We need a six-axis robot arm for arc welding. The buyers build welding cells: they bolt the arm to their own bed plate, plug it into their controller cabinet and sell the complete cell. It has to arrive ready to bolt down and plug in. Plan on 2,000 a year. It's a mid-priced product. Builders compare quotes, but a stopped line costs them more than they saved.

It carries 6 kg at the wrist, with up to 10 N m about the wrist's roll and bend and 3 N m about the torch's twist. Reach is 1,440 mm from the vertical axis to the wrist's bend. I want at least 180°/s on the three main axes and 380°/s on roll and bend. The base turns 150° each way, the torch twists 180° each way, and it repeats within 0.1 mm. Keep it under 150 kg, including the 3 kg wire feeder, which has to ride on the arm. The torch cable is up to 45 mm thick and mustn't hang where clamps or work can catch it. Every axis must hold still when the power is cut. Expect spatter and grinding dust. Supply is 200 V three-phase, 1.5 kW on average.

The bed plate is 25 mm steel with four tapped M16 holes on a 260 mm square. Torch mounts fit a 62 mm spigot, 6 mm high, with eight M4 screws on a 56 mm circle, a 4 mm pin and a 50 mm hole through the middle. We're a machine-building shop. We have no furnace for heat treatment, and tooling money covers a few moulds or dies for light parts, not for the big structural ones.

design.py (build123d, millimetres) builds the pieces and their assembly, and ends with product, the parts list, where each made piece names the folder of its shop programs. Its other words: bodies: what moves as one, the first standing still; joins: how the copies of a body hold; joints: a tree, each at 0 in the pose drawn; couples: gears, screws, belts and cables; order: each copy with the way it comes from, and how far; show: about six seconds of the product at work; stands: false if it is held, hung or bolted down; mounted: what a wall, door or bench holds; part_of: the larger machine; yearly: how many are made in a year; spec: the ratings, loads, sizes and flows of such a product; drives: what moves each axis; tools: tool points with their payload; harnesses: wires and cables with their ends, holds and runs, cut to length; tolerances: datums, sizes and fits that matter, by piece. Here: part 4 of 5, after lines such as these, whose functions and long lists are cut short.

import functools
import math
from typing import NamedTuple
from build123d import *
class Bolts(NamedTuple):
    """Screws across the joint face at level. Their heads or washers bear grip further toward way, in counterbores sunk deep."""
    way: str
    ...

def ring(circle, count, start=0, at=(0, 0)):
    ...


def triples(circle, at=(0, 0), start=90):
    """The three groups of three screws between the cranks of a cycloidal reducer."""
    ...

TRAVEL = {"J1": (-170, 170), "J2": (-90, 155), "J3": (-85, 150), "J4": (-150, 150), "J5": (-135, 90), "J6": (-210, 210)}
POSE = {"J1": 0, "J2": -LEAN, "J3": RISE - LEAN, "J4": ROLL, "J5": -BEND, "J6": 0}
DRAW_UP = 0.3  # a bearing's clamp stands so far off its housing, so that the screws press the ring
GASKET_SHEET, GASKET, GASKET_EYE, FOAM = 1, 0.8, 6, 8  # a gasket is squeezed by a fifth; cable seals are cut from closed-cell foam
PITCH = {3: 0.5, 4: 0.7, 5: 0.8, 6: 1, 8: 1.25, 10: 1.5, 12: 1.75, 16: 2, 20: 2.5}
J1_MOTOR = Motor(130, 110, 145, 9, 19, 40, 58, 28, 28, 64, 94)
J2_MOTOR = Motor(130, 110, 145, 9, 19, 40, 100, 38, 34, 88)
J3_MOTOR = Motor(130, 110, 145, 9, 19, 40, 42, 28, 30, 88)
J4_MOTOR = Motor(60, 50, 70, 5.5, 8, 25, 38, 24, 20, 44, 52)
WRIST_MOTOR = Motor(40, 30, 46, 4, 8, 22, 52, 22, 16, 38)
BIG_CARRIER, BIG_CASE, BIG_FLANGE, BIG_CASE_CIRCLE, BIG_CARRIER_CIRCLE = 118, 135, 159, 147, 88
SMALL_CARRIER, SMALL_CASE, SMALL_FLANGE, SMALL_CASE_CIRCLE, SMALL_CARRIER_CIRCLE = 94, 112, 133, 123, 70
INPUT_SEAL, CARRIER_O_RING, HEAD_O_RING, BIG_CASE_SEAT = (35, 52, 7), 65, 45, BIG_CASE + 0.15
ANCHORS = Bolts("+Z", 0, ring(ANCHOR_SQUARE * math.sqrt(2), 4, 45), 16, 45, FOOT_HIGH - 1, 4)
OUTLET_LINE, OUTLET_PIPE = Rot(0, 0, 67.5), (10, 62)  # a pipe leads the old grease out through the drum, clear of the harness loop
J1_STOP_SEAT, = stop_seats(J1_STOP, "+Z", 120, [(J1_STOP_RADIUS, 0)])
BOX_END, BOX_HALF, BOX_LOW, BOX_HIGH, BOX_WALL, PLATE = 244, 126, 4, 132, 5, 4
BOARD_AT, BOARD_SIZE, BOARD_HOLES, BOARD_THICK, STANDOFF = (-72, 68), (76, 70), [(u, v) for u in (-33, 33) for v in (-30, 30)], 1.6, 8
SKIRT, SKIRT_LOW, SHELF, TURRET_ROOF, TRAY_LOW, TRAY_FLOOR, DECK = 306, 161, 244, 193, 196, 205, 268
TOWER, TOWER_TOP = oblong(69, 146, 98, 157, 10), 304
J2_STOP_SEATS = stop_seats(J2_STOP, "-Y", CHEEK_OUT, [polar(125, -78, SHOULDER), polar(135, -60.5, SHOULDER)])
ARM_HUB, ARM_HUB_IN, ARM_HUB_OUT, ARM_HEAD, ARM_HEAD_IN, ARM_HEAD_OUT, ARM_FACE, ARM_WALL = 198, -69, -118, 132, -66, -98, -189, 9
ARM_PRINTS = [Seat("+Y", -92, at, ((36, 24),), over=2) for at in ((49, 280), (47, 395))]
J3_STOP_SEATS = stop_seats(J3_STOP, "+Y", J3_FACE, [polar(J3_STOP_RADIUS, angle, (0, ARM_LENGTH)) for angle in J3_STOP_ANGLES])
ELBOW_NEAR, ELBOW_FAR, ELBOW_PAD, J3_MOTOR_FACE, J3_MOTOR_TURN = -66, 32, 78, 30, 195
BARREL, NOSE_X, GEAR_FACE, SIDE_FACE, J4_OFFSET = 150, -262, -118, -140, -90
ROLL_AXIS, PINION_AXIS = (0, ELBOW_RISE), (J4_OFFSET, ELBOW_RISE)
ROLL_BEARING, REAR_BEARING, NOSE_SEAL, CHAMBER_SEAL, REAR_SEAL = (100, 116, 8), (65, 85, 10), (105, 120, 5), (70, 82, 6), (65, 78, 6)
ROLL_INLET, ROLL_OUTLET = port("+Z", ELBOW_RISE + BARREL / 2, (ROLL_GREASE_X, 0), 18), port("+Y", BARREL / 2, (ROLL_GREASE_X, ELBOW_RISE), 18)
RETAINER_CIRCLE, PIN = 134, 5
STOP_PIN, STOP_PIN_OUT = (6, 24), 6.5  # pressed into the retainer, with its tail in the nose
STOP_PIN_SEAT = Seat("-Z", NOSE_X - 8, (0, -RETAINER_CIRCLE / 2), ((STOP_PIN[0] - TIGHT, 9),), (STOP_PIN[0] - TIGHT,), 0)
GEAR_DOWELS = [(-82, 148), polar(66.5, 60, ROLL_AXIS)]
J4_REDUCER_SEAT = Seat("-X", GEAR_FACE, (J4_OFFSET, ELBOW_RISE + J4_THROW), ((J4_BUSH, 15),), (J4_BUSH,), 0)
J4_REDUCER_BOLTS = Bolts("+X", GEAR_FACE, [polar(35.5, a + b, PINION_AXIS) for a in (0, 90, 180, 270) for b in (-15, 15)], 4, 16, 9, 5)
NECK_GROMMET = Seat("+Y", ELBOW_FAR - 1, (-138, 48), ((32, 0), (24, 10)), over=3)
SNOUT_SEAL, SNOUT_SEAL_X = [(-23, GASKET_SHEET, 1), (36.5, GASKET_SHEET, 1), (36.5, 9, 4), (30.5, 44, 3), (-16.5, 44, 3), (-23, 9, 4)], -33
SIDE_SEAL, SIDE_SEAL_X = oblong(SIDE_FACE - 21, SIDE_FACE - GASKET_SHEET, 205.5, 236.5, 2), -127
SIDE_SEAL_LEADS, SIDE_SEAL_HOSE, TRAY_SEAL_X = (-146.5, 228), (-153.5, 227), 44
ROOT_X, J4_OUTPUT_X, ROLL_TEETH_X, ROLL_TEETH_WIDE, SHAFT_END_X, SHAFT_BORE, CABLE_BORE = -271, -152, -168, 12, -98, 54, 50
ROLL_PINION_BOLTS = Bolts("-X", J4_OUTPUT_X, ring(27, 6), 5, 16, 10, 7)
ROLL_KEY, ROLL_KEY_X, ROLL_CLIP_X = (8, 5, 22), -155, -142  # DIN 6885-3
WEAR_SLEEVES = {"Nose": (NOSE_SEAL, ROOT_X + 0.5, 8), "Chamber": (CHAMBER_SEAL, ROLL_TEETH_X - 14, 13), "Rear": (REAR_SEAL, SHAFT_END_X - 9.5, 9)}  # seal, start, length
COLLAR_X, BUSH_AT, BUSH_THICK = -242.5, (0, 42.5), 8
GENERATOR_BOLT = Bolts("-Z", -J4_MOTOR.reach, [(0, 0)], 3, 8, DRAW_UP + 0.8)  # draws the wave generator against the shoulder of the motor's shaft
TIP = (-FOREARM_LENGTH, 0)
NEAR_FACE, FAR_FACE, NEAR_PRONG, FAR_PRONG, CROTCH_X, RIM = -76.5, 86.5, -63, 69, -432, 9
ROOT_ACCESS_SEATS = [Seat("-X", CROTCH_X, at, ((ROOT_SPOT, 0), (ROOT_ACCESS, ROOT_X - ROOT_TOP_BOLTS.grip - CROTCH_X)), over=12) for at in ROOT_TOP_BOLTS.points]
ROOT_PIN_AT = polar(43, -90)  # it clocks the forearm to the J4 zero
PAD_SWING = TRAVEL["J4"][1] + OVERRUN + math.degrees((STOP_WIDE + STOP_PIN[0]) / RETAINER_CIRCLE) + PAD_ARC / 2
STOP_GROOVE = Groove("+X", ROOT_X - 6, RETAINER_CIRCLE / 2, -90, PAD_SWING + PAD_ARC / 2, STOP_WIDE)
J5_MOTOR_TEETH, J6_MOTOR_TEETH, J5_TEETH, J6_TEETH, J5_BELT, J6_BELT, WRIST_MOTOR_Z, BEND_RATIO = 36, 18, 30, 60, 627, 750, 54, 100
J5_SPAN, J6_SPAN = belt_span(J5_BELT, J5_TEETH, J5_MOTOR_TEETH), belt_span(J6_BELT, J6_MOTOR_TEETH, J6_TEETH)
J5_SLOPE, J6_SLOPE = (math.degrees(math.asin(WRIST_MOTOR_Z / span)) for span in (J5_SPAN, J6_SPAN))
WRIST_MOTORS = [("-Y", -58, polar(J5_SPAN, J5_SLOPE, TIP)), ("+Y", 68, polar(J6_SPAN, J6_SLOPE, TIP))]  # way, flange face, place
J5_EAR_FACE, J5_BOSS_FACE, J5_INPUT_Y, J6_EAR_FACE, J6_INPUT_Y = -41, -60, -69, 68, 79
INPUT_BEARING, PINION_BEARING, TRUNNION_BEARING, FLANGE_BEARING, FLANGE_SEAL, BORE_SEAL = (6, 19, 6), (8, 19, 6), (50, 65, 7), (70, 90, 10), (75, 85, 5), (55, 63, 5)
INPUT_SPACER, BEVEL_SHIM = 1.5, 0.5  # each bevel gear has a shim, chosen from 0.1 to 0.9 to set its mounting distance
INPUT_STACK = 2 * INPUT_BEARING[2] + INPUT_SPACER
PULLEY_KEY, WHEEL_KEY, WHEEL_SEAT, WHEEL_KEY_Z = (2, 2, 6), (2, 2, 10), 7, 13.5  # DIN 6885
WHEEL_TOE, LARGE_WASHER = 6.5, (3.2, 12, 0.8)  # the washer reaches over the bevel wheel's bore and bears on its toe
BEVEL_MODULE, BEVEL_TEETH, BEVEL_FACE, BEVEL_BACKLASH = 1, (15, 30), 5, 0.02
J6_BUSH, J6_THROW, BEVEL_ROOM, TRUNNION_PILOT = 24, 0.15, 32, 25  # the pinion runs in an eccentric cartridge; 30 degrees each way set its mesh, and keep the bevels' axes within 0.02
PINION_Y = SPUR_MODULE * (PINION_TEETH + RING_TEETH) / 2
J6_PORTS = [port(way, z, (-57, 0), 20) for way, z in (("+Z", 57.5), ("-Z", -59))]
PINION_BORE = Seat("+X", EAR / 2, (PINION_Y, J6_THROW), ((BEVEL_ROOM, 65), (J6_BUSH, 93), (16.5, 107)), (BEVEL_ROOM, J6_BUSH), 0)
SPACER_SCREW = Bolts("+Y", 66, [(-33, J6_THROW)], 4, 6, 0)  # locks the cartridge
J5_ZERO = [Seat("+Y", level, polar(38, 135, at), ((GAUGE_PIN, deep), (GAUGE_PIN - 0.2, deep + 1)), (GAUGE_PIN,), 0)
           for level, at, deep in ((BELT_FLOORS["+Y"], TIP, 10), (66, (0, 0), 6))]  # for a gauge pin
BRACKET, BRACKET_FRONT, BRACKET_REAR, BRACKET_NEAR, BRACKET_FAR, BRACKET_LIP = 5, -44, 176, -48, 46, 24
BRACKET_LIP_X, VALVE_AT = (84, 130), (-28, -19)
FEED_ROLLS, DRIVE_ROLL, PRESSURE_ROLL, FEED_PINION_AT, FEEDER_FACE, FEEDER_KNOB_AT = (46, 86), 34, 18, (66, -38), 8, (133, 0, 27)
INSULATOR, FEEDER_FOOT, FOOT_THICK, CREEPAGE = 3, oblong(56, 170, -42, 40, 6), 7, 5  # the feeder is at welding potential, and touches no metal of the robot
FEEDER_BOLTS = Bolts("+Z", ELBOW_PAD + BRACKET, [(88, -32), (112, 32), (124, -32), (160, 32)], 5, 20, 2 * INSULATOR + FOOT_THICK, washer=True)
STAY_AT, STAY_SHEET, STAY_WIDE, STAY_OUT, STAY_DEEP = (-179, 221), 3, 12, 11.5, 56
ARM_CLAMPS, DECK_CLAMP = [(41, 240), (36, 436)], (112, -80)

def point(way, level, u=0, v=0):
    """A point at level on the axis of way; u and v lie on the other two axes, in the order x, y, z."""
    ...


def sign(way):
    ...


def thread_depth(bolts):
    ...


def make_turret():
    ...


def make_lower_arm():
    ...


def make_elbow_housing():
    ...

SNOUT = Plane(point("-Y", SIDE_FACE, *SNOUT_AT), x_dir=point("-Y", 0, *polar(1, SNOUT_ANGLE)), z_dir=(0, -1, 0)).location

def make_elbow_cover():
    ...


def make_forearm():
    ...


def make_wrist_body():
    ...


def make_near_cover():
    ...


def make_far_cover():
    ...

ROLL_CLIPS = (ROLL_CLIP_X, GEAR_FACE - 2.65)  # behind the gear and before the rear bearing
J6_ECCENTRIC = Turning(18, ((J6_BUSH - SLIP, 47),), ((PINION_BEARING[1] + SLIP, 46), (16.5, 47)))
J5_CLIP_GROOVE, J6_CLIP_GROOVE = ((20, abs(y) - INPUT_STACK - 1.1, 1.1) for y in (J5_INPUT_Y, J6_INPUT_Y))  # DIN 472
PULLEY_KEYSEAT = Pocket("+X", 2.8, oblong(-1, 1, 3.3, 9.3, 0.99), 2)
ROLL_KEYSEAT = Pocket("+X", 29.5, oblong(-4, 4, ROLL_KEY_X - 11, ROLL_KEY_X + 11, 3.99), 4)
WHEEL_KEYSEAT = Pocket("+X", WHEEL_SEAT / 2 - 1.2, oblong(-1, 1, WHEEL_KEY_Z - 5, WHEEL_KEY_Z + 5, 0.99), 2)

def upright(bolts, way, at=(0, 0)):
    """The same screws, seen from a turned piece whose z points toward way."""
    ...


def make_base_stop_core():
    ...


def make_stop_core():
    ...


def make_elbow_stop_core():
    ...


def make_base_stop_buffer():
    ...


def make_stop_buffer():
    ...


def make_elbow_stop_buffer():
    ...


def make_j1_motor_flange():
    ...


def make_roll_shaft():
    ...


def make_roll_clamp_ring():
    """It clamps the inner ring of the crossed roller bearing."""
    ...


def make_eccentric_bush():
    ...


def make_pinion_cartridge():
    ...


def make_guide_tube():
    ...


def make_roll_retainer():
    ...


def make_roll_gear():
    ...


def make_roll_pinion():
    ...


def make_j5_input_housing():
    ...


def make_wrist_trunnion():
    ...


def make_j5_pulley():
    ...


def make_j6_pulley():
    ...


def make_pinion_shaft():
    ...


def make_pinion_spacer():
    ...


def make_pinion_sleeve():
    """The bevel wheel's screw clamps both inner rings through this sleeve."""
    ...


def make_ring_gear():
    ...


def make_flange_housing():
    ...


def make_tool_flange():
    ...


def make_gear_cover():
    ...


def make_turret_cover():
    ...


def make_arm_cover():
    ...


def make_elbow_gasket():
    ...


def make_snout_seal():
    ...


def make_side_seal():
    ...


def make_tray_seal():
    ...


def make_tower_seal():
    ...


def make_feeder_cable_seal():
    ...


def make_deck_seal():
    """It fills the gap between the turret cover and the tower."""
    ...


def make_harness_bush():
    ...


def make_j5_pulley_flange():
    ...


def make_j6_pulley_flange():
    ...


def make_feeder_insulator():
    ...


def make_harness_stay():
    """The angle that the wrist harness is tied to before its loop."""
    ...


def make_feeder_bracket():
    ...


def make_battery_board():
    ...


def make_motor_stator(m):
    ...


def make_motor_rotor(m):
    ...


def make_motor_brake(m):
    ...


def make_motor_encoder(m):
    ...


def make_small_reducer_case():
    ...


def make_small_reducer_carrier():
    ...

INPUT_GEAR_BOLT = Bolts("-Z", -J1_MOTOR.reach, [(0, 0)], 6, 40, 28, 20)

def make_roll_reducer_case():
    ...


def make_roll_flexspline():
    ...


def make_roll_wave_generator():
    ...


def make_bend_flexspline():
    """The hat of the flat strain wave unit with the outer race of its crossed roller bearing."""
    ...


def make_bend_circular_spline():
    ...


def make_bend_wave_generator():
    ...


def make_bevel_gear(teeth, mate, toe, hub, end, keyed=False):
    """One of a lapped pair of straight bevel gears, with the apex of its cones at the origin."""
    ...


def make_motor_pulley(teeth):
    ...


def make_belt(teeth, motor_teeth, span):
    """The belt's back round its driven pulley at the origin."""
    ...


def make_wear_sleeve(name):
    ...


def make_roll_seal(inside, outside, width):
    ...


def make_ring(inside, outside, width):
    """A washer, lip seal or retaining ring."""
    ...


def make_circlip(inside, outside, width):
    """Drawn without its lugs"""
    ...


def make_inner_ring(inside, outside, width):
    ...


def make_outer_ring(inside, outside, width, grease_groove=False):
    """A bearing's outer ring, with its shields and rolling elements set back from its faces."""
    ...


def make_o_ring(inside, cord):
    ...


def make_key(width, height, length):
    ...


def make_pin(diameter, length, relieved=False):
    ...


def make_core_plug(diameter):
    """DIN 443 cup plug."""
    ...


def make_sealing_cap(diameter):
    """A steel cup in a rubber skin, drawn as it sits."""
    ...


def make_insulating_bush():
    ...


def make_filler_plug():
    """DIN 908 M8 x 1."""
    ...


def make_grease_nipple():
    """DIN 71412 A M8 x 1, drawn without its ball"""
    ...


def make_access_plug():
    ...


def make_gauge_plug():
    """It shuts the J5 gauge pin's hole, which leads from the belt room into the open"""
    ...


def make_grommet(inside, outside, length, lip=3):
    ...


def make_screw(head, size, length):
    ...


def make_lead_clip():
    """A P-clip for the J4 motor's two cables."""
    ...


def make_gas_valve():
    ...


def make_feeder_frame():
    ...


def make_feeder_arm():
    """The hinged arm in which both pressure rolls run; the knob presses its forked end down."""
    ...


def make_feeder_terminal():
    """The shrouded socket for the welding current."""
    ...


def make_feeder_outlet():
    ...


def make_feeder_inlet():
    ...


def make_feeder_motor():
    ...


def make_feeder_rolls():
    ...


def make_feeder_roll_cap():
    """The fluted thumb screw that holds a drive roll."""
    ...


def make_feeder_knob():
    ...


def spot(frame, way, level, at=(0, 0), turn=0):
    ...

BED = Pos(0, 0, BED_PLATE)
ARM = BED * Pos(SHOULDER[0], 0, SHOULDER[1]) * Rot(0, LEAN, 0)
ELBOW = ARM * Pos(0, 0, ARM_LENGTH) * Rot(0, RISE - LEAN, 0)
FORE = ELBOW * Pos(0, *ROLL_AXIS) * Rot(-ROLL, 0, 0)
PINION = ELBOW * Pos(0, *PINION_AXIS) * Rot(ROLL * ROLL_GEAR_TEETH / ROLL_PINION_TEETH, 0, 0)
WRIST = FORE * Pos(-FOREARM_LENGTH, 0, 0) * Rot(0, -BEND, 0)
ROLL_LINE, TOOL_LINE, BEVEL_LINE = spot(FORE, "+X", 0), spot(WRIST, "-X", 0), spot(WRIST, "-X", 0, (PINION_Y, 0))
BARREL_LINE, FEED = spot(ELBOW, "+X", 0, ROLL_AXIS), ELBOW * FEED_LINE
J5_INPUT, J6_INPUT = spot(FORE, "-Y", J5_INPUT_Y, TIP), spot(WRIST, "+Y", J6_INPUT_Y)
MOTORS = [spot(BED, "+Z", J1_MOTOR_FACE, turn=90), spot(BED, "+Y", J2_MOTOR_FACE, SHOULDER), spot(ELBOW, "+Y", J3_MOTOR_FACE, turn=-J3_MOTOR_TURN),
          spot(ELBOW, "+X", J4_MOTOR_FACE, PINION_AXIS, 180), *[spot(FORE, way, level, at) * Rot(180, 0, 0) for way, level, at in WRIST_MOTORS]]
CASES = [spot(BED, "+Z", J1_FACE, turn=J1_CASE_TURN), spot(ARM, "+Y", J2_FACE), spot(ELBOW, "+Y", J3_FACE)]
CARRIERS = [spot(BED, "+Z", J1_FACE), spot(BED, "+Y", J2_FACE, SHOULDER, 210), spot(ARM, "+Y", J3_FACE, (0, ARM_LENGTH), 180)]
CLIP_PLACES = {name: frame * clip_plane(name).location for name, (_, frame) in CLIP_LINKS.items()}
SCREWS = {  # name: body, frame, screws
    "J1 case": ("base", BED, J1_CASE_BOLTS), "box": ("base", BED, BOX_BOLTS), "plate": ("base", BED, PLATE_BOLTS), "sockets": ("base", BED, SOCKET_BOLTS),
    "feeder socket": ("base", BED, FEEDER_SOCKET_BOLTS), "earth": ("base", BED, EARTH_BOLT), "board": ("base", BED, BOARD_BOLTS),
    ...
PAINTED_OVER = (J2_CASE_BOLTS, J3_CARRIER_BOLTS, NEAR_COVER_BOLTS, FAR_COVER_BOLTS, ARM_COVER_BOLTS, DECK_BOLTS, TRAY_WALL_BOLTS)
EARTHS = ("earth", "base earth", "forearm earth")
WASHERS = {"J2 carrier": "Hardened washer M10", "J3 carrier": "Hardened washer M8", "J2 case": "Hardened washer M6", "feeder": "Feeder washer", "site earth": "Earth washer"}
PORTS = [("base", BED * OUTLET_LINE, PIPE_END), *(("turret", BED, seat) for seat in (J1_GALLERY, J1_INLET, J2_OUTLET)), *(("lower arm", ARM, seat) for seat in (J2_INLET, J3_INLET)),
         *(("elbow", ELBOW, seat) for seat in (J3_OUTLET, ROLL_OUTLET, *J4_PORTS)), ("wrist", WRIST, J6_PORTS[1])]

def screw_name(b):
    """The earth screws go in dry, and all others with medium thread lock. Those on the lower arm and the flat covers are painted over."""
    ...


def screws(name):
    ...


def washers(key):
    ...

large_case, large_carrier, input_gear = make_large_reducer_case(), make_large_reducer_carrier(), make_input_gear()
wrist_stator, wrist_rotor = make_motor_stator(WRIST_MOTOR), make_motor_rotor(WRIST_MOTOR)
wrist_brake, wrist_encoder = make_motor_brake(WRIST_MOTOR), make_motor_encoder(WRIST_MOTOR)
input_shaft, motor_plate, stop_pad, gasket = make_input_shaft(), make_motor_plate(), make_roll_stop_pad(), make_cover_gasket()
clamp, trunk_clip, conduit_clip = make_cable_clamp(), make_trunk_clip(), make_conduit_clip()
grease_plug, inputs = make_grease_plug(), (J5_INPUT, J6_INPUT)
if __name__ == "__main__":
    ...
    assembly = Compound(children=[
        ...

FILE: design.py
        spot(BED, "-X", BOX_END - STANDOFF, BOARD_AT, 180) * make_battery_board(),  # Battery board-1
        spot(BED, *J1_STOP_SEAT[:3]) * make_base_stop_core(),  # Base stop core-1
        spot(BED, *J1_STOP_SEAT[:3]) * make_base_stop_buffer(),  # Base stop buffer-1
        *[place * large_case for place in CASES[:2]],  # Main reducer case
        *[place * large_carrier for place in CARRIERS[:2]],  # Main reducer carrier
        *[place * input_gear for place in MOTORS[:2]],  # Main reducer input gear
        *[place * Pos(0, 0, -41.5) * make_o_ring(BIG_CASE, 2) for place in CASES[:2]],  # Case O-ring
        *[place * Pos(0, 0, -0.5) * make_o_ring(CARRIER_O_RING, 2) for place in CARRIERS[:2]],  # Carrier O-ring
        *[place * Pos(0, 0, -13) * make_ring(*INPUT_SEAL) for place in MOTORS[:3]],  # Input seal
        BED * make_turret(),  # Turret-1
        BED * make_j1_motor_flange(),  # J1 motor flange-1
        BED * make_turret_cover(),  # Turret cover-1
        spot(BED, "+X", TRAY_SEAL_X) * make_tray_seal(),  # Tray seal-1
        spot(BED, "+X", TOWER[0][0]) * make_tower_seal(),  # Tower seal-1
        spot(BED, "-Y", TOWER[0][1] + FOAM) * make_feeder_cable_seal(),  # Feeder cable seal-1
        spot(BED, "+Z", DECK + PLATE - FOAM) * make_deck_seal(),  # Deck seal-1
        MOTORS[0] * make_motor_stator(J1_MOTOR),  # J1 motor stator-1
        MOTORS[0] * make_motor_rotor(J1_MOTOR),  # J1 motor rotor-1
        MOTORS[0] * make_motor_brake(J1_MOTOR),  # J1 motor brake-1
        MOTORS[0] * make_motor_encoder(J1_MOTOR),  # J1 motor encoder-1
        MOTORS[1] * make_motor_stator(J2_MOTOR),  # J2 motor stator-1
        MOTORS[1] * make_motor_rotor(J2_MOTOR),  # J2 motor rotor-1
        MOTORS[1] * make_motor_brake(J2_MOTOR),  # J2 motor brake-1
        MOTORS[1] * make_motor_encoder(J2_MOTOR),  # J2 motor encoder-1
        *[spot(BED, *seat[:3]) * make_stop_core() for seat in J2_STOP_SEATS],  # Stop core
        *[spot(BED, *seat[:3]) * make_stop_buffer() for seat in J2_STOP_SEATS],  # Stop buffer
        *[spot(ARM, *seat[:3]) * make_elbow_stop_core() for seat in J3_STOP_SEATS],  # Elbow stop core
        *[spot(ARM, *seat[:3]) * make_elbow_stop_buffer() for seat in J3_STOP_SEATS],  # Elbow stop buffer
        ARM * make_lower_arm(),  # Lower arm-1
        ARM * make_arm_cover(),  # Arm cover-1
        *[spot(ARM, "+Y", -108, seat.at) * make_core_plug(36) for seat in ARM_PRINTS],  # Arm core plug
        CASES[2] * make_small_reducer_case(),  # Elbow reducer case-1
        CARRIERS[2] * make_small_reducer_carrier(),  # Elbow reducer carrier-1
        MOTORS[2] * input_gear,  # Elbow reducer input gear-1
        CASES[2] * Pos(0, 0, 37.6) * make_o_ring(SMALL_CASE, 1.5),  # Elbow O-ring-1
        CARRIERS[2] * Pos(0, 0, 0.5) * make_o_ring(HEAD_O_RING, 2),  # Arm head O-ring-1
        *[spot(frame, *seat[:3]) * grease_plug for _, frame, seat in PORTS],  # Grease plug
        ELBOW * make_elbow_housing(),  # Elbow housing-1
        ELBOW * make_elbow_cover(),  # Elbow cover-1
        spot(ELBOW, "-Y", SIDE_FACE) * make_elbow_gasket(),  # Elbow gasket-1
        spot(ELBOW * SNOUT, "+X", SNOUT_SEAL_X) * make_snout_seal(),  # Snout seal-1
        spot(ELBOW, "+X", SIDE_SEAL_X) * make_side_seal(),  # Side seal-1
        spot(ELBOW, *ROLL_INLET[:3]) * make_grease_nipple(),  # Grease nipple-1
        spot(ELBOW, *NECK_GROMMET[:3]) * make_grommet(18, 24, 7),  # Neck grommet-1
        MOTORS[2] * make_motor_stator(J3_MOTOR),  # J3 motor stator-1
        MOTORS[2] * make_motor_rotor(J3_MOTOR),  # J3 motor rotor-1
        MOTORS[2] * make_motor_brake(J3_MOTOR),  # J3 motor brake-1
        MOTORS[2] * make_motor_encoder(J3_MOTOR),  # J3 motor encoder-1
        ELBOW * make_gear_cover(),  # Gear cover-1
        spot(ELBOW, "+X", 0, J4_REDUCER_SEAT.at) * make_eccentric_bush(),  # Eccentric bush-1
        spot(ELBOW, "+X", GEAR_FACE - 8, GEAR_DOWELS[0], 44) * make_pin(PIN, 16, relieved=True),  # Diamond pin-1
        spot(FORE, "-X", ROOT_X + 8, ROOT_PIN_AT, 90) * make_pin(PIN, 16, relieved=True),  # Diamond pin-2
        spot(ELBOW, "+X", GEAR_FACE - 8, GEAR_DOWELS[1]) * make_pin(PIN, 16),  # Dowel-1
        MOTORS[3] * make_motor_stator(J4_MOTOR),  # J4 motor stator-1
        MOTORS[3] * make_motor_rotor(J4_MOTOR),  # J4 motor rotor-1
        MOTORS[3] * make_motor_brake(J4_MOTOR),  # J4 motor brake-1
        MOTORS[3] * make_motor_encoder(J4_MOTOR),  # J4 motor encoder-1
        spot(ELBOW, "-X", GEAR_FACE, PINION_AXIS) * make_roll_reducer_case(),  # Roll circular spline-1
        spot(PINION, "-X", GEAR_FACE) * make_roll_flexspline(),  # Roll flexspline-1
        spot(ELBOW, "-X", GEAR_FACE, PINION_AXIS, 180) * make_roll_wave_generator(),  # Roll wave generator-1
        spot(MOTORS[3], "-Z", -J4_MOTOR.reach - DRAW_UP) * make_ring(*LARGE_WASHER),  # Generator washer-1
        spot(PINION, "+X", 0) * make_roll_pinion(),  # Roll pinion-1
        ROLL_LINE * make_roll_shaft(),  # Roll shaft-1
        ROLL_LINE * make_guide_tube(),  # Guide tube-1
        ROLL_LINE * make_roll_gear(),  # Roll gear-1
        spot(ROLL_LINE, "+X", ROLL_KEYSEAT.level, (0, ROLL_KEY_X)) * make_key(*ROLL_KEY),  # Roll gear key-1
        *[ROLL_LINE * Pos(0, 0, x + play) * make_circlip(62, 72, 2.5) for x, play in zip(ROLL_CLIPS, (0, 0.15))],  # Roll shaft circlip
        ROLL_LINE * make_roll_clamp_ring(),  # Roll clamp ring-1
        ROLL_LINE * Pos(0, 0, NOSE_X + 2) * make_inner_ring(*ROLL_BEARING),  # Roll bearing inner ring-1
        BARREL_LINE * Pos(0, 0, NOSE_X + 2) * make_outer_ring(*ROLL_BEARING, grease_groove=True),  # Roll bearing outer ring-1
        ROLL_LINE * Pos(0, 0, GEAR_FACE) * make_inner_ring(*REAR_BEARING),  # Rear bearing inner ring-1
        BARREL_LINE * Pos(0, 0, GEAR_FACE) * make_outer_ring(*REAR_BEARING),  # Rear bearing outer ring-1
        BARREL_LINE * make_roll_retainer(),  # Roll retainer-1
        BARREL_LINE * Pos(*STOP_PIN_SEAT.at, STOP_PIN_SEAT.level - STOP_PIN_OUT) * make_pin(*STOP_PIN),  # Stop pin-1
        BARREL_LINE * Pos(0, 0, NOSE_X - 7) * make_roll_seal(*NOSE_SEAL),  # Nose seal-1
        BARREL_LINE * Pos(0, 0, GEAR_FACE - 61) * make_roll_seal(*CHAMBER_SEAL),  # Chamber seal-1
        BARREL_LINE * Pos(0, 0, GEAR_FACE + 11) * make_roll_seal(*REAR_SEAL),  # Rear seal-1
        ROLL_LINE * make_wear_sleeve("Nose"),  # Nose wear sleeve-1
        ROLL_LINE * make_wear_sleeve("Chamber"),  # Chamber wear sleeve-1
        ROLL_LINE * make_wear_sleeve("Rear"),  # Rear wear sleeve-1
        FORE * make_forearm(),  # Forearm-1
        *[spot(FORE, *seat[:3]) * make_access_plug() for seat in ROOT_ACCESS_SEATS],  # Access plug
        spot(FORE, *J5_ZERO[0][:3]) * make_gauge_plug(),  # Gauge plug-1
        *[spot(FORE, "+X", STOP_GROOVE.level, turn=STOP_GROOVE.middle + side * PAD_SWING) * stop_pad for side in (-1, 1)],  # Roll stop pad
        FORE * make_near_cover(),  # Near cover-1
        FORE * make_far_cover(),  # Far cover-1
        *[spot(FORE, "-Y", y) * gasket for y in (NEAR_FACE, FAR_FACE + GASKET_SHEET)],  # Cover gasket
        *[spot(FORE, *seat) * motor_plate for seat in WRIST_MOTORS],  # Motor plate
        *[place * wrist_stator for place in MOTORS[4:]],  # Wrist motor stator
        *[place * wrist_rotor for place in MOTORS[4:]],  # Wrist motor rotor
        *[place * wrist_brake for place in MOTORS[4:]],  # Wrist motor brake
        *[place * wrist_encoder for place in MOTORS[4:]],  # Wrist motor encoder
        MOTORS[4] * make_motor_pulley(J5_MOTOR_TEETH),  # J5 motor pulley-1
        MOTORS[5] * make_motor_pulley(J6_MOTOR_TEETH),  # Motor pulley-1
        *[spot(place, "+X", 7.5, (0, -9.5)) * make_screw("Set", 3, 4) for place in MOTORS[4:]],  # Pulley set screw
        spot(FORE, "-Y", J5_INPUT_Y - 3.5, TIP, J5_SLOPE) * make_belt(J5_TEETH, J5_MOTOR_TEETH, J5_SPAN),  # J5 belt-1
        spot(FORE, "+Y", J6_INPUT_Y + 3.5, TIP, -J6_SLOPE) * make_belt(J6_TEETH, J6_MOTOR_TEETH, J6_SPAN),  # J6 belt-1
        J5_INPUT * make_j5_pulley(),  # J5 pulley-1
        J6_INPUT * make_j6_pulley(),  # J6 pulley-1
        *[place * input_shaft for place in inputs],  # Input shaft
        *[spot(place, "+X", PULLEY_KEYSEAT.level, (0, 6.3)) * make_key(*PULLEY_KEY) for place in inputs],  # Pulley key
        J5_INPUT * Pos(0, 0, 10) * make_j5_pulley_flange(),  # J5 pulley flange-1
        J6_INPUT * Pos(0, 0, 10) * make_j6_pulley_flange(),  # J6 pulley flange-1
        *[place * Pos(0, 0, -21.4) * make_ring(3.2, 7, 0.5) for place in inputs],  # End washer
        *[J5_INPUT * Pos(0, 0, -z) * make_inner_ring(*INPUT_BEARING) for z in (INPUT_BEARING[2], INPUT_STACK)],  # Input bearing inner ring
        *[J5_INPUT * Pos(0, 0, -z) * make_outer_ring(*INPUT_BEARING) for z in (INPUT_BEARING[2], INPUT_STACK)],  # Input bearing outer ring
        J5_INPUT * Pos(0, 0, -INPUT_STACK - 1) * make_circlip(16.6, J5_CLIP_GROOVE[0], 1),  # Input circlip-1
        *[J6_INPUT * Pos(0, 0, -z) * make_inner_ring(*INPUT_BEARING) for z in (INPUT_BEARING[2], INPUT_STACK)],  # Bevel bearing inner ring
        *[J6_INPUT * Pos(0, 0, -z) * make_outer_ring(*INPUT_BEARING) for z in (INPUT_BEARING[2], INPUT_STACK)],  # Bevel bearing outer ring
        *[place * Pos(0, 0, INPUT_BEARING[2] - INPUT_STACK) * make_ring(6.1, 10, INPUT_SPACER) for place in inputs],  # Inner spacer ring
        *[place * Pos(0, 0, INPUT_BEARING[2] - INPUT_STACK) * make_ring(13, 18.9, INPUT_SPACER) for place in inputs],  # Outer spacer ring
        J6_INPUT * Pos(0, 0, -INPUT_STACK - 1) * make_circlip(16.6, J6_CLIP_GROOVE[0], 1),  # Bevel circlip-1
        J6_INPUT * Pos(0, 0, -INPUT_STACK - BEVEL_SHIM) * make_ring(6.1, 10, BEVEL_SHIM),  # Bevel shim-1
        spot(FORE, "-Y", 0, TIP) * make_j5_input_housing(),  # J5 input housing-1
        spot(FORE, "-Y", J5_EAR_FACE, TIP) * make_bend_flexspline(),  # Bend flexspline-1
        spot(WRIST, "-Y", J5_EAR_FACE) * make_bend_circular_spline(),  # Bend circular spline-1
        J5_INPUT * make_bend_wave_generator(),  # Bend wave generator-1
        WRIST * make_wrist_body(),  # Wrist body-1
        spot(WRIST, "+Y", 0) * make_wrist_trunnion(),  # Wrist trunnion-1
        spot(WRIST, "+Y", 71) * make_inner_ring(*TRUNNION_BEARING),  # Trunnion bearing inner ring-1
        spot(FORE, "+Y", 71, TIP) * make_outer_ring(*TRUNNION_BEARING),  # Trunnion bearing outer ring-1
        spot(WRIST, "+Y", PINION_Y) * make_bevel_gear(*BEVEL_TEETH, 10.5, 10, J6_INPUT_Y - PINION_Y - INPUT_STACK - BEVEL_SHIM),  # Bevel pinion-1
        BEVEL_LINE * make_bevel_gear(*BEVEL_TEETH[::-1], WHEEL_TOE, 13, 20 - BEVEL_SHIM, keyed=True),  # Bevel wheel-1
        spot(BEVEL_LINE, "-Z", WHEEL_TOE) * make_ring(*LARGE_WASHER),  # Wheel washer-1
        BEVEL_LINE * Pos(0, 0, 20 - BEVEL_SHIM) * make_ring(8.1, 14, BEVEL_SHIM),  # Wheel shim-1
        spot(BEVEL_LINE, "+X", WHEEL_KEYSEAT.level, (0, WHEEL_KEY_Z)) * make_key(*WHEEL_KEY),  # Wheel key-1
        BEVEL_LINE * make_pinion_shaft(),  # Pinion shaft-1
        BEVEL_LINE * make_pinion_spacer(),  # Pinion spacer-1
        BEVEL_LINE * make_pinion_sleeve(),  # Pinion sleeve-1
        *[BEVEL_LINE * Pos(0, 0, z) * make_inner_ring(*PINION_BEARING) for z in (40, 20)],  # Pinion bearing inner ring
        *[BEVEL_LINE * Pos(0, 0, z) * make_outer_ring(*PINION_BEARING) for z in (40, 20)],  # Pinion bearing outer ring
        spot(WRIST, "-X", 0, PINION_BORE.at) * make_pinion_cartridge(),  # Pinion cartridge-1
        spot(WRIST, "+Y", PINION_Y + J6_ECCENTRIC.outside[0][0] / 2 + 6, SPACER_SCREW.points[0]) * make_screw("Set", 4, 6),  # Spacer set screw-1
        spot(WRIST, "+X", 33, PINION_BORE.at) * make_sealing_cap(BEVEL_ROOM),  # Wrist plug-1
        spot(WRIST, *J6_PORTS[0][:3]) * make_filler_plug(),  # Filler plug-1
        TOOL_LINE * make_flange_housing(),  # Flange housing-1
        *[TOOL_LINE * Pos(0, 0, z) * make_inner_ring(*FLANGE_BEARING) for z in (74, 64)],  # Flange bearing inner ring
        *[TOOL_LINE * Pos(0, 0, z) * make_outer_ring(*FLANGE_BEARING) for z in (74, 64)],  # Flange bearing outer ring
        TOOL_LINE * Pos(0, 0, 84.6) * make_ring(*FLANGE_SEAL),  # Flange seal-1
        TOOL_LINE * Pos(0, 0, 44) * make_ring(*BORE_SEAL),  # Bore seal-1
        TOOL_LINE * make_ring_gear(),  # Ring gear-1
        TOOL_LINE * make_tool_flange(),  # Tool flange-1
        ELBOW * Pos(0, 0, ELBOW_PAD) * make_feeder_bracket(),  # Feeder bracket-1
        ELBOW * Pos(0, 0, FEEDER_BOLTS.level) * make_feeder_insulator(),  # Feeder insulator-1
        *[ELBOW * Pos(*at, FEEDER_BOLTS.level + INSULATOR + FOOT_THICK) * make_insulating_bush() for at in FEEDER_BOLTS.points],  # Insulating bush
        ELBOW * make_feeder_frame(),  # Feeder frame-1
        ELBOW * make_feeder_terminal(),  # Feeder terminal-1
        FEED * make_feeder_motor(),  # Feeder motor-1
        FEED * make_feeder_rolls(),  # Feeder rolls-1
        FEED * make_feeder_arm(),  # Feeder pressure arm-1
        *[spot(FEED, "-Y", -6, (x, -DRIVE_ROLL / 2)) * make_feeder_roll_cap() for x in FEED_ROLLS],  # Feeder roll cap
        spot(FEED, "+X", 0) * make_feeder_outlet(),  # Feeder outlet-1
        spot(FEED, "+X", 0) * make_feeder_inlet(),  # Feeder inlet-1
        FEED * Pos(*FEEDER_KNOB_AT) * make_feeder_knob(),  # Feeder knob-1
        ELBOW * Pos(*VALVE_AT, ELBOW_PAD + BRACKET) * make_gas_valve(),  # Gas valve-1
        *[place * clamp for place in (BED * Pos(*DECK_CLAMP, DECK + PLATE), *(spot(ARM, "-Y", ARM_FACE - PLATE, at) for at in ARM_CLAMPS))],  # Cable clamp
        *[place * trunk_clip for place in list(CLIP_PLACES.values())[:2]],  # Trunk clip
        *[place * conduit_clip for place in list(CLIP_PLACES.values())[2:6]],  # Conduit clip
        CLIP_PLACES["J4 leads"] * make_lead_clip(),  # Lead clip-1
        spot(ELBOW, "-Y", SIDE_FACE, STAY_AT) * make_harness_stay(),  # Harness stay-1
        spot(FORE, "+X", COLLAR_X - BUSH_THICK) * make_harness_bush(),  # Harness bush-1
        *washers("J2 carrier"),  # Hardened washer M10
        *washers("J3 carrier"),  # Hardened washer M8
        *washers("J2 case"),  # Hardened washer M6
        *washers("feeder"),  # Feeder washer
        *washers("site earth"),  # Earth washer
        *screws("Button screw M3x6, thread lock"),  # Button screw M3x6, thread lock
        *screws("Button screw M4x6, thread lock, painted"),  # Button screw M4x6, thread lock, painted
        *screws("Button screw M4x8, thread lock"),  # Button screw M4x8, thread lock
        *screws("Button screw M4x10, thread lock"),  # Button screw M4x10, thread lock
        *screws("Cap screw M3x6, thread lock"),  # Cap screw M3x6, thread lock
        *screws("Cap screw M3x8, thread lock"),  # Cap screw M3x8, thread lock
        *screws("Cap screw M3x12, thread lock"),  # Cap screw M3x12, thread lock
        *screws("Cap screw M3x16, thread lock"),  # Cap screw M3x16, thread lock
        *screws("Cap screw M4x5"),  # Cap screw M4x5
        *screws("Cap screw M4x6, thread lock"),  # Cap screw M4x6, thread lock
        *screws("Cap screw M4x8"),  # Cap screw M4x8
        *screws("Cap screw M4x8, thread lock"),  # Cap screw M4x8, thread lock
        *screws("Cap screw M4x10, thread lock"),  # Cap screw M4x10, thread lock
        *screws("Cap screw M4x10, thread lock, painted"),  # Cap screw M4x10, thread lock, painted
        *screws("Cap screw M4x12, thread lock"),  # Cap screw M4x12, thread lock
        *screws("Cap screw M4x16, thread lock"),  # Cap screw M4x16, thread lock
        *screws("Cap screw M5x16, thread lock"),  # Cap screw M5x16, thread lock
        *screws("Cap screw M5x20, thread lock"),  # Cap screw M5x20, thread lock
        *screws("Cap screw M5x30, thread lock"),  # Cap screw M5x30, thread lock
        *screws("Cap screw M6x12"),  # Cap screw M6x12
        *screws("Cap screw M6x16, thread lock"),  # Cap screw M6x16, thread lock
        *screws("Cap screw M6x20, thread lock"),  # Cap screw M6x20, thread lock
        *screws("Cap screw M6x25, thread lock"),  # Cap screw M6x25, thread lock
        *screws("Cap screw M6x40, thread lock"),  # Cap screw M6x40, thread lock
        *screws("Cap screw M6x45, thread lock, painted"),  # Cap screw M6x45, thread lock, painted
        *screws("Cap screw M6x50, thread lock"),  # Cap screw M6x50, thread lock
        *screws("Cap screw M8x25, thread lock"),  # Cap screw M8x25, thread lock
        *screws("Cap screw M8x30, thread lock"),  # Cap screw M8x30, thread lock
        *screws("Cap screw M8x35, thread lock, painted"),  # Cap screw M8x35, thread lock, painted
        *screws("Cap screw M10x30, thread lock"),  # Cap screw M10x30, thread lock
    ])


# ---------------------------------------------------------------- Pieces, joints and order of assembly
def place(frame, *at):
    return [round(v, 3) for v in (frame * Pos(*at)).position]


def along(frame, *way):
    return [round(v, 6) for v in (frame * Pos(*way)).position - frame.position]


def screw_copies(key):
    bolts = SCREWS[key][2]
    before = sum(len(b.points) for _, _, b in list(SCREWS.values())[:list(SCREWS).index(key)] if screw_name(b) == screw_name(bolts))
    return copies(screw_name(bolts), *range(before + 1, before + 1 + len(bolts.points)))


def copies(name, *numbers):
    return [f"{name}-{n}" for n in numbers]


def first(*names):
    return [name + "-1" for name in names]


def threads(*sets, deep=None):
    return [{"male": False, "d": b.size, "pitch": PITCH[b.size], "from": list(point(b.way, b.level, *at)),
             "to": list(point(b.way, b.level - sign(b.way) * (deep or thread_depth(b)), *at))} for b in sets for at in b.points]


def tapped(way, level, points, size, deep):
    return threads(Bolts(way, level, points, size, deep, 0), deep=deep)

def stud(size, pitch, length):
    return [{"male": True, "d": size, "pitch": pitch, "from": [0, 0, 0], "to": [0, 0, -length]}]


def made(material, finish, *names):
    return {name: {"folder": name.lower().replace(" ", "_"), "material": material, "finish": finish} for name in names}


def bought(name, grams, finish="steel", material="steel", **more):
    return {"bought": name, "grams": grams, "finish": finish, "material": material, **more}


def servo(piece, m, name, grams):
    stator = {"threads": tapped("-Z", 0, ring(m.circle, 4, 45), 4, 6)} if m is WRIST_MOTOR else {}
    rotor = {"threads": threads(INPUT_GEAR_BOLT, deep=16)} if m.flange > 100 else {"threads": threads(GENERATOR_BOLT, deep=9)} if m is J4_MOTOR else {}
    return {f"{piece} motor stator": bought(name, round(0.56 * grams), "black paint", **stator), f"{piece} motor rotor": bought(name, round(0.18 * grams), **rotor),
            f"{piece} motor brake": bought(name, round(0.22 * grams), "black paint"), f"{piece} motor encoder": bought(name, round(0.04 * grams), "black paint", "aluminium")}


def bearing(piece, name, grams):
    return {f"{piece} bearing {part} ring": bought(name, round(share * grams, 1), "ground steel", "bearing steel") for part, share in (("inner", 0.35), ("outer", 0.65))}


def lip_seal(sizes, grams):
    return bought("radial lip seal {} x {} x {}, NBR".format(*sizes), grams, "black rubber", "rubber NBR")


BLUE = "#1456cc paint"
MAIN_REDUCER = "cycloidal reducer RV-42N, 126 to 1, 412 N m, with angular contact main bearings for 1660 N m"
ELBOW_REDUCER = "cycloidal reducer RV-25N, 126 to 1, 245 N m, with angular contact main bearings for 784 N m"
ROLL_REDUCER = "strain wave reducer, high-torque unit 17, 50 to 1, 21 N m, with crossed roller bearing"
BEND_REDUCER = "strain wave reducer, flat unit 17, 100 to 1, 16 N m, 37 N m peak, 7300 rpm, with crossed roller bearing"
FEEDER = "four-roll MIG feed unit with gear motor 24 V 60 W"
PIECES = {
    **made("cast iron", BLUE, "Base"),
    **made("aluminium A356", BLUE, "Connector box", "Turret", "Lower arm", "Elbow housing", "Elbow cover", "Forearm", "Wrist body"),  # ordered from the foundry in T6
    **made("aluminium 6061-T6", BLUE, "Gear cover", "Roll retainer"),
    **made("aluminium A380", BLUE, "Near cover", "Far cover"),
    **made("aluminium 6061-T6", "aluminium", "J5 input housing", "J5 pulley", "J6 pulley"),
    **made("aluminium 7075-T6", "aluminium", "Roll shaft", "Roll clamp ring", "Wrist trunnion", "Flange housing"),
    **made("steel DC01", BLUE, "Turret cover", "Arm cover", "Connector plate"),
    **made("steel DC01", "zinc steel", "Motor plate", "Cable clamp", "J5 pulley flange", "J6 pulley flange"),
    **made("mild steel S235", "zinc steel", "Feeder bracket", "Harness stay"),
    **made("steel C45", "blackened steel", "J1 motor flange", "Pinion spacer", "Pinion sleeve", "Eccentric bush", "Pinion cartridge"),
    **made("alloy steel 42CrMo4", "steel", "Input shaft", "Roll gear", "Roll pinion", "Pinion shaft", "Ring gear"),  # bought quenched and tempered
    **made("structural steel S355", "blackened steel", "Base stop core", "Elbow stop core"),
    **made("structural steel S355", BLUE, "Stop core"),
    **made("TPU", "#1456cc plastic", "Base stop buffer", "Stop buffer", "Elbow stop buffer"),
    **made("HDPE", "black plastic", "Loop guide"),
    **made("foam", "black rubber", "Snout seal", "Side seal", "Tray seal", "Tower seal", "Feeder cable seal", "Deck seal"),  # closed-cell, flame-retardant
    **made("stainless steel 303", "stainless steel", "Tool flange"),
    **made("acetal (POM)", "black plastic", "Guide tube"),
    **made("rubber NBR", "black rubber", "Cover gasket", "Box gasket", "Plate gasket", "Elbow gasket", "Roll stop pad", "Harness bush"),
    **made("phenolic laminate", "black plastic", "Feeder insulator"),
    **made("FR4", "green plastic", "Battery board"),
    **servo("J1", J1_MOTOR, "AC servo motor 200 V 1300 W, 4.14 N m at 3000 rpm, 5000 rpm at most, 130 flange, 24 V brake 10 N m, absolute encoder", 6600),
    **servo("J2", J2_MOTOR, "AC servo motor 200 V 2000 W, 6.37 N m at 3000 rpm, 4500 rpm at most, 130 flange, 24 V brake 20 N m, absolute encoder", 9600),
    **servo("J3", J3_MOTOR, "AC servo motor 200 V 900 W, 2.86 N m at 3000 rpm, 5000 rpm at most, 130 flange, 24 V brake 4.5 N m, absolute encoder", 5200),
    **servo("J4", J4_MOTOR, "AC servo motor 200 V 200 W, 0.64 N m at 3000 rpm, 6500 rpm at most, IP67, shaft oil seal, 60 flange, 24 V brake 0.64 N m, absolute encoder", 1100),
    **servo("Wrist", WRIST_MOTOR, "AC servo motor 200 V 100 W, 0.32 N m at 3000 rpm, 6500 rpm at most, 40 flange, 24 V brake 0.32 N m, absolute encoder", 700),
    "Main reducer case": bought(MAIN_REDUCER, 2200, "blackened steel", threads=tapped("-Z", -42, ring(BIG_CASE_CIRCLE, 16), 6, 20)),
    "Main reducer carrier": bought(MAIN_REDUCER, 4100, threads=tapped("+Z", 0, triples(BIG_CARRIER_CIRCLE), 10, 19)),
    "Main reducer input gear": bought(MAIN_REDUCER, 340),
    "Elbow reducer case": bought(ELBOW_REDUCER, 1400, "blackened steel"),
    "Elbow reducer carrier": bought(ELBOW_REDUCER, 2400, threads=tapped("-Z", 0, triples(SMALL_CARRIER_CIRCLE), 8, 18)),
    "Elbow reducer input gear": bought(ELBOW_REDUCER, 340),
    "Roll circular spline": bought(ROLL_REDUCER, 450, threads=tapped("-Z", 0, upright(J4_REDUCER_BOLTS, "-X", PINION_AXIS).points, 4, 9)),
    "Roll flexspline": bought(ROLL_REDUCER, 160, threads=tapped("+Z", 34, ROLL_PINION_BOLTS.points, 5, 8)),
    "Roll wave generator": bought(ROLL_REDUCER, 70),
    "Bend flexspline": bought(BEND_REDUCER, 210, threads=tapped("+Z", 19, ring(73, 8, 22.5), 3, 9.5)),
    "Bend circular spline": bought(BEND_REDUCER, 170),
    "Bend wave generator": bought(BEND_REDUCER, 50),
    **bearing("Roll", "crossed roller bearing 100 x 116 x 8, sealed on both sides, with grease groove and holes, static 23.9 kN", 160),
    **bearing("Rear", "thin section bearing 65 x 85 x 10, radial, clearance C3, 12 kN", 130),
    **bearing("Trunnion", "thin section bearing 50 x 65 x 7, radial, sealed, 6.1 kN", 52),
    **bearing("Flange", "thin section bearing 70 x 90 x 10, angular, 12.5 kN, matched back to back for light preload", 135),
    **bearing("Input", "BEARING 626", 8),  # these six bearings have clearance C3; this pair has rubber seals, which keep the gear grease off the belts
    **bearing("Bevel", "BEARING 626", 8),  # likewise sealed
    **bearing("Pinion", "BEARING 698", 7),
    "Input seal": lip_seal(INPUT_SEAL, 14), "Nose seal": lip_seal(NOSE_SEAL, 22), "Chamber seal": lip_seal(CHAMBER_SEAL, 14),
    "Rear seal": lip_seal(REAR_SEAL, 14), "Flange seal": lip_seal(FLANGE_SEAL, 10), "Bore seal": lip_seal(BORE_SEAL, 7),
    **{f"{name} wear sleeve": bought(f"thin-wall shaft wear sleeve {seat} x {length}, hard stainless steel, plunge ground", round(seat * length / 160), "stainless steel", "stainless steel")
       for name, ((seat, *_), _, length) in WEAR_SLEEVES.items()},
    "Case O-ring": {"bought": f"ORING {BIG_CASE}x2"}, "Carrier O-ring": {"bought": f"ORING {CARRIER_O_RING}x2"},
    "Elbow O-ring": {"bought": f"ORING {SMALL_CASE}x1.5"}, "Arm head O-ring": {"bought": f"ORING {HEAD_O_RING}x2"},
    "Grease plug": bought("taper screw plug DIN906 M8x1, steel, hexagon socket 4", 2.5, "zinc steel", threads=stud(8, 1, 8)),
    "Bevel pinion": bought("straight bevel gear, module 1, 15 teeth, hardened, lapped with its wheel, D-bore 6", 6),
    "Bevel wheel": bought("straight bevel gear, module 1, 30 teeth, hardened, lapped with its pinion, bore 7 with keyway", 22),
    **{name: bought(f"timing pulley HTD 3M, {teeth} teeth, 6 mm belt, bore 8", grams, "aluminium", "aluminium", threads=tapped("+X", 8, [(0, -9.5)], 3, 4))
       for name, teeth, grams in (("J5 motor pulley", J5_MOTOR_TEETH, 22), ("Motor pulley", J6_MOTOR_TEETH, 8))},
    **{f"{axis} belt": bought(f"timing belt HTD 3M, 3 mm pitch, 6 wide, endless, {length} long", length / 75, "black rubber", "rubber") for axis, length in (("J5", J5_BELT), ("J6", J6_BELT))},
    "Pulley set screw": {"bought": "ISO4026 M3x4"}, "Spacer set screw": {"bought": "ISO4026 M4x6"},
    "Wheel key": bought("parallel key DIN 6885 A 2 x 2 x 10", 0.3), "Pulley key": bought("parallel key DIN 6885 A 2 x 2 x 6", 0.2), "Roll gear key": bought("parallel key DIN 6885-3 A 8 x 5 x 22", 6),
    **{name: bought("large washer 3.2 x 12 x 0.8", 0.7) for name in ("Generator washer", "Wheel washer")},
    "End washer": {"bought": "ISO7089 M3"}, "Earth lock washer": bought("serrated lock washer DIN 6798 A 4.3", 0.2),
    "Input circlip": bought("internal circlip without lugs 19 x 1, for a DIN 472 groove", 0.7, "blackened steel", "spring steel", flexible=True),
    "Roll shaft circlip": bought("external circlip DIN 471 65 x 2.5", 20, "blackened steel", "spring steel", flexible=True),
    "Bevel circlip": bought("internal circlip without lugs 19 x 1, for a DIN 472 groove", 0.7, "blackened steel", "spring steel", flexible=True),
    "Inner spacer ring": bought("ground shim ring 6 x 10 x 1.5", 0.6), "Outer spacer ring": bought("ground shim ring DIN 988 13 x 19 x 1.5", 1.7), "Bevel shim": bought("shim ring 6 x 10 x 0.5", 0.2),
    "Wheel shim": bought("shim ring DIN 988 8 x 14 x 0.5", 0.4),
    **{f"Hardened washer M{size}": bought(f"plain washer ISO 7089 size {size}, hardened to 300 HV", grams, finish) for size, grams, finish in ((6, 1, BLUE), (8, 1.8, BLUE), (10, 3.6, "blackened steel"))},
    "Feeder washer": {"bought": "ISO7089 M5"}, "Earth washer": {"bought": "ISO7089 M6"},
    "Insulating bush": bought("insulating shoulder bush 5.2 x 8 x 9.5, collar 13 x 3", 0.8, "black plastic", "PA6-GF30"),
    "Filler plug": bought("screw plug DIN908 M8x1 with captive seal, steel, hexagon socket 4", 6, "blackened steel", threads=stud(8, 1, 8)),
    "Stop pin": bought("hardened dowel pin 6 m6 x 24, steel, ISO 8734", 5.3), "Dowel": {"bought": "ISO2338 5x16"}, "Diamond pin": bought("diamond locating pin 5 x 16", 2), "Standoff": {"bought": "STANDOFF M3x12"},
    "Anchor washer": {"bought": "ISO7089 M16"}, "Anchor screw": {"bought": f"ISO4762 M16x{ANCHORS.length}", "finish": "blackened steel", "hosted": True},
    "Dust seal": bought("felt strip DIN 5419 5 x 4, oiled, 886 long", 7, "dark grey felt", "felt"),
    "Grease nipple": bought("grease nipple DIN 71412 A M8x1", 4, "zinc steel", threads=stud(8, 1, 5.5)),
    "Grease pipe": bought("grease nipple extension M8x1, 62 long", 30, "zinc steel",
                          threads=stud(8, 1, 8) + [{"male": False, "d": 8, "pitch": 1, "from": [0, 0, OUTLET_PIPE[1]], "to": [0, 0, OUTLET_PIPE[1] - 10]}]),
    "Pipe grommet": bought("push-in rubber grommet 10 x 14", 1, "black rubber", "rubber NBR"),
    "Arm core plug": bought("cup plug DIN 443 36", 13, BLUE), "Wrist plug": bought("sealing cap 32 x 7, NBR on a steel cup", 7, "black rubber", "rubber NBR"),
    "Access plug": bought("push-in rubber blanking plug 13", 1, "grey rubber", "rubber NBR"),
    "Gauge plug": bought("push-in rubber blanking plug 4", 0.2, "grey rubber", "rubber NBR"),
    "Neck grommet": bought("push-in rubber grommet 18 x 24", 3, "black rubber", "rubber"),
    "Power socket": bought("heavy-duty bulkhead socket 16B with lever and earth, modular, 250 V: three motor modules of 3 pins 40 A and 4 pins 10 A, one module of 17 pins 10 A", 330, "grey paint", "aluminium"),
    "Encoder socket": bought("heavy-duty bulkhead socket 6B with lever, 24 signal pins, coded", 180, "grey paint", "aluminium"),
    "Feeder socket": bought("M23 flange socket, 8 pins", 45, "nickel", "brass"),
    "Gas inlet": bought("push-in bulkhead fitting M10x1 for 8 mm hose", 22, "nickel", "brass", threads=stud(10, 1, 5)),
    "Gas valve": bought("shielding gas solenoid valve 24 V 4 W", 210, "aluminium", "aluminium"),
    "Feeder frame": bought(FEEDER, 1062, "aluminium", "aluminium"), "Feeder outlet": bought(FEEDER, 60, "brass", "brass"), "Feeder motor": bought(FEEDER, 1500, "grey paint"),
    "Feeder rolls": bought(FEEDER, 220), "Feeder knob": bought(FEEDER, 10, "black plastic", "PA6"), "Feeder inlet": bought(FEEDER, 3, "black plastic", "PA6"),
    "Feeder pressure arm": bought(FEEDER, 80, "aluminium", "aluminium"), "Feeder roll cap": bought(FEEDER, 4, "dark grey plastic", "PA6"), "Feeder terminal": bought(FEEDER, 90, "black plastic", "PA6"),
    "Trunk clip": bought("hinged cushioned cable clip 26 with a latch and an axial foot", 18, "zinc steel"), "Conduit clip": bought("triple conduit clip 18, 18 and 8", 32, "zinc steel"),
    "Lead clip": bought("cushioned P-clip 8", 3, "zinc steel"),
    **{screw_name(b): {"bought": f"{'ISO4762' if b.head == 'Cap' else 'ISO7380'} M{b.size}x{b.length}", "finish": BLUE if b in PAINTED_OVER else "blackened steel"}
       for _, _, b in SCREWS.values()},
}


def motor_part(axis, part):
    return f"J{axis} motor {part}-1" if axis < 5 else f"Wrist motor {part}-{axis - 4}"


def motor_frame(*axes):
    return [motor_part(axis, part) for axis in axes for part in ("stator", "brake", "encoder")]


def input_train(axis):
    return [f"J{axis} pulley-1", f"J{axis} pulley flange-1", *(f"{name}-{axis - 4}" for name in ("Input shaft", "Pulley key", "End washer"))]


def washer_copies(key):
    return copies(WASHERS[key], *range(1, len(SCREWS[key][2].points) + 1)) if key in WASHERS else [f"Earth lock washer-{EARTHS.index(key) + 1}"] if key in EARTHS else []


MOTOR_PULLEYS = {5: "J5 motor pulley-1", 6: "Motor pulley-1"}
FEEDER_PARTS = first(*(f"Feeder {part}" for part in ("frame", "motor", "rolls", "pressure arm", "knob", "outlet", "inlet", "terminal"))) + copies("Feeder roll cap", 1, 2)
FEEDER_BUSHES = copies("Insulating bush", 1, 2, 3, 4)
INPUT_GEARS = ["Main reducer input gear-1", "Main reducer input gear-2", "Elbow reducer input gear-1"]
TURRET_SEALS = first("Tray seal", "Tower seal", "Feeder cable seal", "Deck seal")
ON_ROLL_SHAFT = [*(f"{name} wear sleeve-1" for name in WEAR_SLEEVES), "Diamond pin-2"]
LINKS = {  # the belts run and the feeder's rolls turn, but they are listed with the links that carry them
    "base": first("Base", "Main reducer case"),
    "turret": first("Turret", "J1 motor flange", "Turret cover", "Cable clamp", "Conduit clip") + TURRET_SEALS + motor_frame(1, 2) + ["Trunk clip-2"]
    + [copy for name in ("Main reducer carrier", "Carrier O-ring", "Input seal", "Stop core", "Stop buffer") for copy in copies(name, 1, 2)],
    "lower arm": first("Lower arm", "Arm cover", "Arm head O-ring") + ["Main reducer case-2", "Case O-ring-2"] + copies("Arm core plug", 1, 2) + copies("Cable clamp", 2, 3) + copies("Conduit clip", 2, 3)
    + ["Elbow reducer carrier-1"] + copies("Elbow stop core", 1, 2) + copies("Elbow stop buffer", 1, 2),
    "elbow": first("Elbow housing", "Elbow cover", "Elbow reducer case", "Elbow O-ring", "Neck grommet", "Harness stay", "Gear cover", "Roll circular spline", "Roll bearing outer ring",
                   "Rear bearing outer ring", "Roll retainer", "Nose seal", "Chamber seal", "Rear seal", "Eccentric bush", "Feeder bracket", "Feeder insulator", "Gas valve")
    + motor_frame(3, 4) + ["Input seal-3", "Conduit clip-4"] + first("Lead clip", "Dowel", "Diamond pin", "Stop pin", "Elbow gasket", "Snout seal", "Side seal", "Grease nipple")
    + FEEDER_PARTS + FEEDER_BUSHES,
    "forearm": first("Forearm", "Near cover", "Far cover", "Roll shaft", "Guide tube", "Roll gear", "Roll gear key", "Input circlip", "Roll clamp ring", "Roll bearing inner ring",
                     "Harness bush", "Rear bearing inner ring", "J5 input housing", "Bend flexspline", "Trunnion bearing outer ring", "J5 belt", "J6 belt", "Outer spacer ring", "Gauge plug") + ON_ROLL_SHAFT
    + motor_frame(5, 6) + [copy for name in ("Cover gasket", "Roll shaft circlip", "Motor plate", "Roll stop pad", "Access plug", "Input bearing outer ring") for copy in copies(name, 1, 2)],
    "wrist": first("Wrist body", "Wrist trunnion", "Trunnion bearing inner ring", "Bend circular spline", "Pinion spacer", "Spacer set screw", "Wrist plug", "Flange housing", "Flange seal")
    + first("Bore seal", "Bevel circlip", "Pinion cartridge", "Filler plug") + ["Outer spacer ring-2"]
    + [copy for name in ("Bevel", "Pinion", "Flange") for copy in copies(f"{name} bearing outer ring", 1, 2)],
    "flange": first("Tool flange", "Ring gear") + copies("Flange bearing inner ring", 1, 2),
    **{f"J{n} rotor": [motor_part(n, "rotor"), INPUT_GEARS[n - 1]] for n in (1, 2, 3)},
    "J4 rotor": first("J4 motor rotor", "Roll wave generator", "Generator washer"),
    "J4 pinion": first("Roll pinion", "Roll flexspline"),
    **{f"J{n} rotor": [motor_part(n, "rotor"), MOTOR_PULLEYS[n], f"Pulley set screw-{n - 4}"] for n in (5, 6)},
    "J5 input": input_train(5) + first("Bend wave generator", "Inner spacer ring") + copies("Input bearing inner ring", 1, 2),
    "J6 input": input_train(6) + first("Bevel pinion", "Bevel shim") + ["Inner spacer ring-2"] + copies("Bevel bearing inner ring", 1, 2),
    "J6 pinion": first("Pinion shaft", "Pinion sleeve", "Bevel wheel", "Wheel shim", "Wheel key", "Wheel washer") + copies("Pinion bearing inner ring", 1, 2),
}
BODIES = {body: members + [copy for key, (on, _, _) in SCREWS.items() if on == body for copy in screw_copies(key) + washer_copies(key)]
          + [f"Grease plug-{n}" for n, (on, _, _) in enumerate(PORTS, 1) if on == body] for body, members in LINKS.items()}
PRESSED = {  # seat: what is pressed into it or onto it
    "Connector plate-1": copies("Standoff", 1, 2, 3, 4), "J1 motor flange-1": ["Input seal-1"], "Turret-1": ["Input seal-2"], "Lower arm-1": copies("Arm core plug", 1, 2),
    "Elbow housing-1": ["Input seal-3", "Chamber seal-1", "Neck grommet-1", "Dowel-1", "Diamond pin-1"], "Gear cover-1": ["Rear seal-1"],
    "Roll retainer-1": first("Nose seal", "Stop pin"), "Roll shaft-1": ["Rear bearing inner ring-1", *ON_ROLL_SHAFT], "Roll clamp ring-1": ["Harness bush-1"],
    "Base-1": ["Pipe grommet-1"], "Forearm-1": [*copies("Access plug", 1, 2), "Gauge plug-1"], "Wrist trunnion-1": ["Trunnion bearing inner ring-1"],
    "Input shaft-1": copies("Input bearing inner ring", 1, 2), "Input shaft-2": copies("Bevel bearing inner ring", 1, 2),
    "Pinion shaft-1": copies("Pinion bearing inner ring", 1, 2), "Wrist body-1": first("Wrist plug", "Bore seal"),
    "Flange housing-1": ["Flange seal-1"], "Tool flange-1": copies("Flange bearing inner ring", 1, 2),
}
GLUED = {  # gears, eccentric bush, stop cores and the small outer rings lie in retaining compound, which leaves them no play; soft pieces take contact adhesive
    "Roll shaft-1": ["Roll gear-1"], "Gear cover-1": ["Eccentric bush-1"], "Forearm-1": copies("Roll stop pad", 1, 2),
    "Pinion shaft-1": ["Bevel wheel-1"], "Input shaft-2": ["Bevel pinion-1"], "J5 input housing-1": copies("Input bearing outer ring", 1, 2),
    "Wrist trunnion-1": copies("Bevel bearing outer ring", 1, 2), "Pinion cartridge-1": copies("Pinion bearing outer ring", 1, 2),
    "Base-1": first("Base stop core", "Dust seal"), "Turret-1": copies("Stop core", 1, 2) + TURRET_SEALS, "Lower arm-1": copies("Elbow stop core", 1, 2),
    "Elbow gasket-1": first("Snout seal", "Side seal"),
    **{f"{stop} core-{n}": [f"{stop} buffer-{n}"] for stop, numbers in (("Base stop", [1]), ("Stop", [1, 2]), ("Elbow stop", [1, 2])) for n in numbers},
}


def hinge(name, on, moves, frame, *axis):
    joint = {"name": name, "type": "hinge", "on": on, "moves": moves, "at": place(frame, 0, 0, 0), "axis": along(frame, *axis)}
    return {**joint, "range": [end - POSE[name] for end in TRAVEL[name]]} if name in TRAVEL else joint
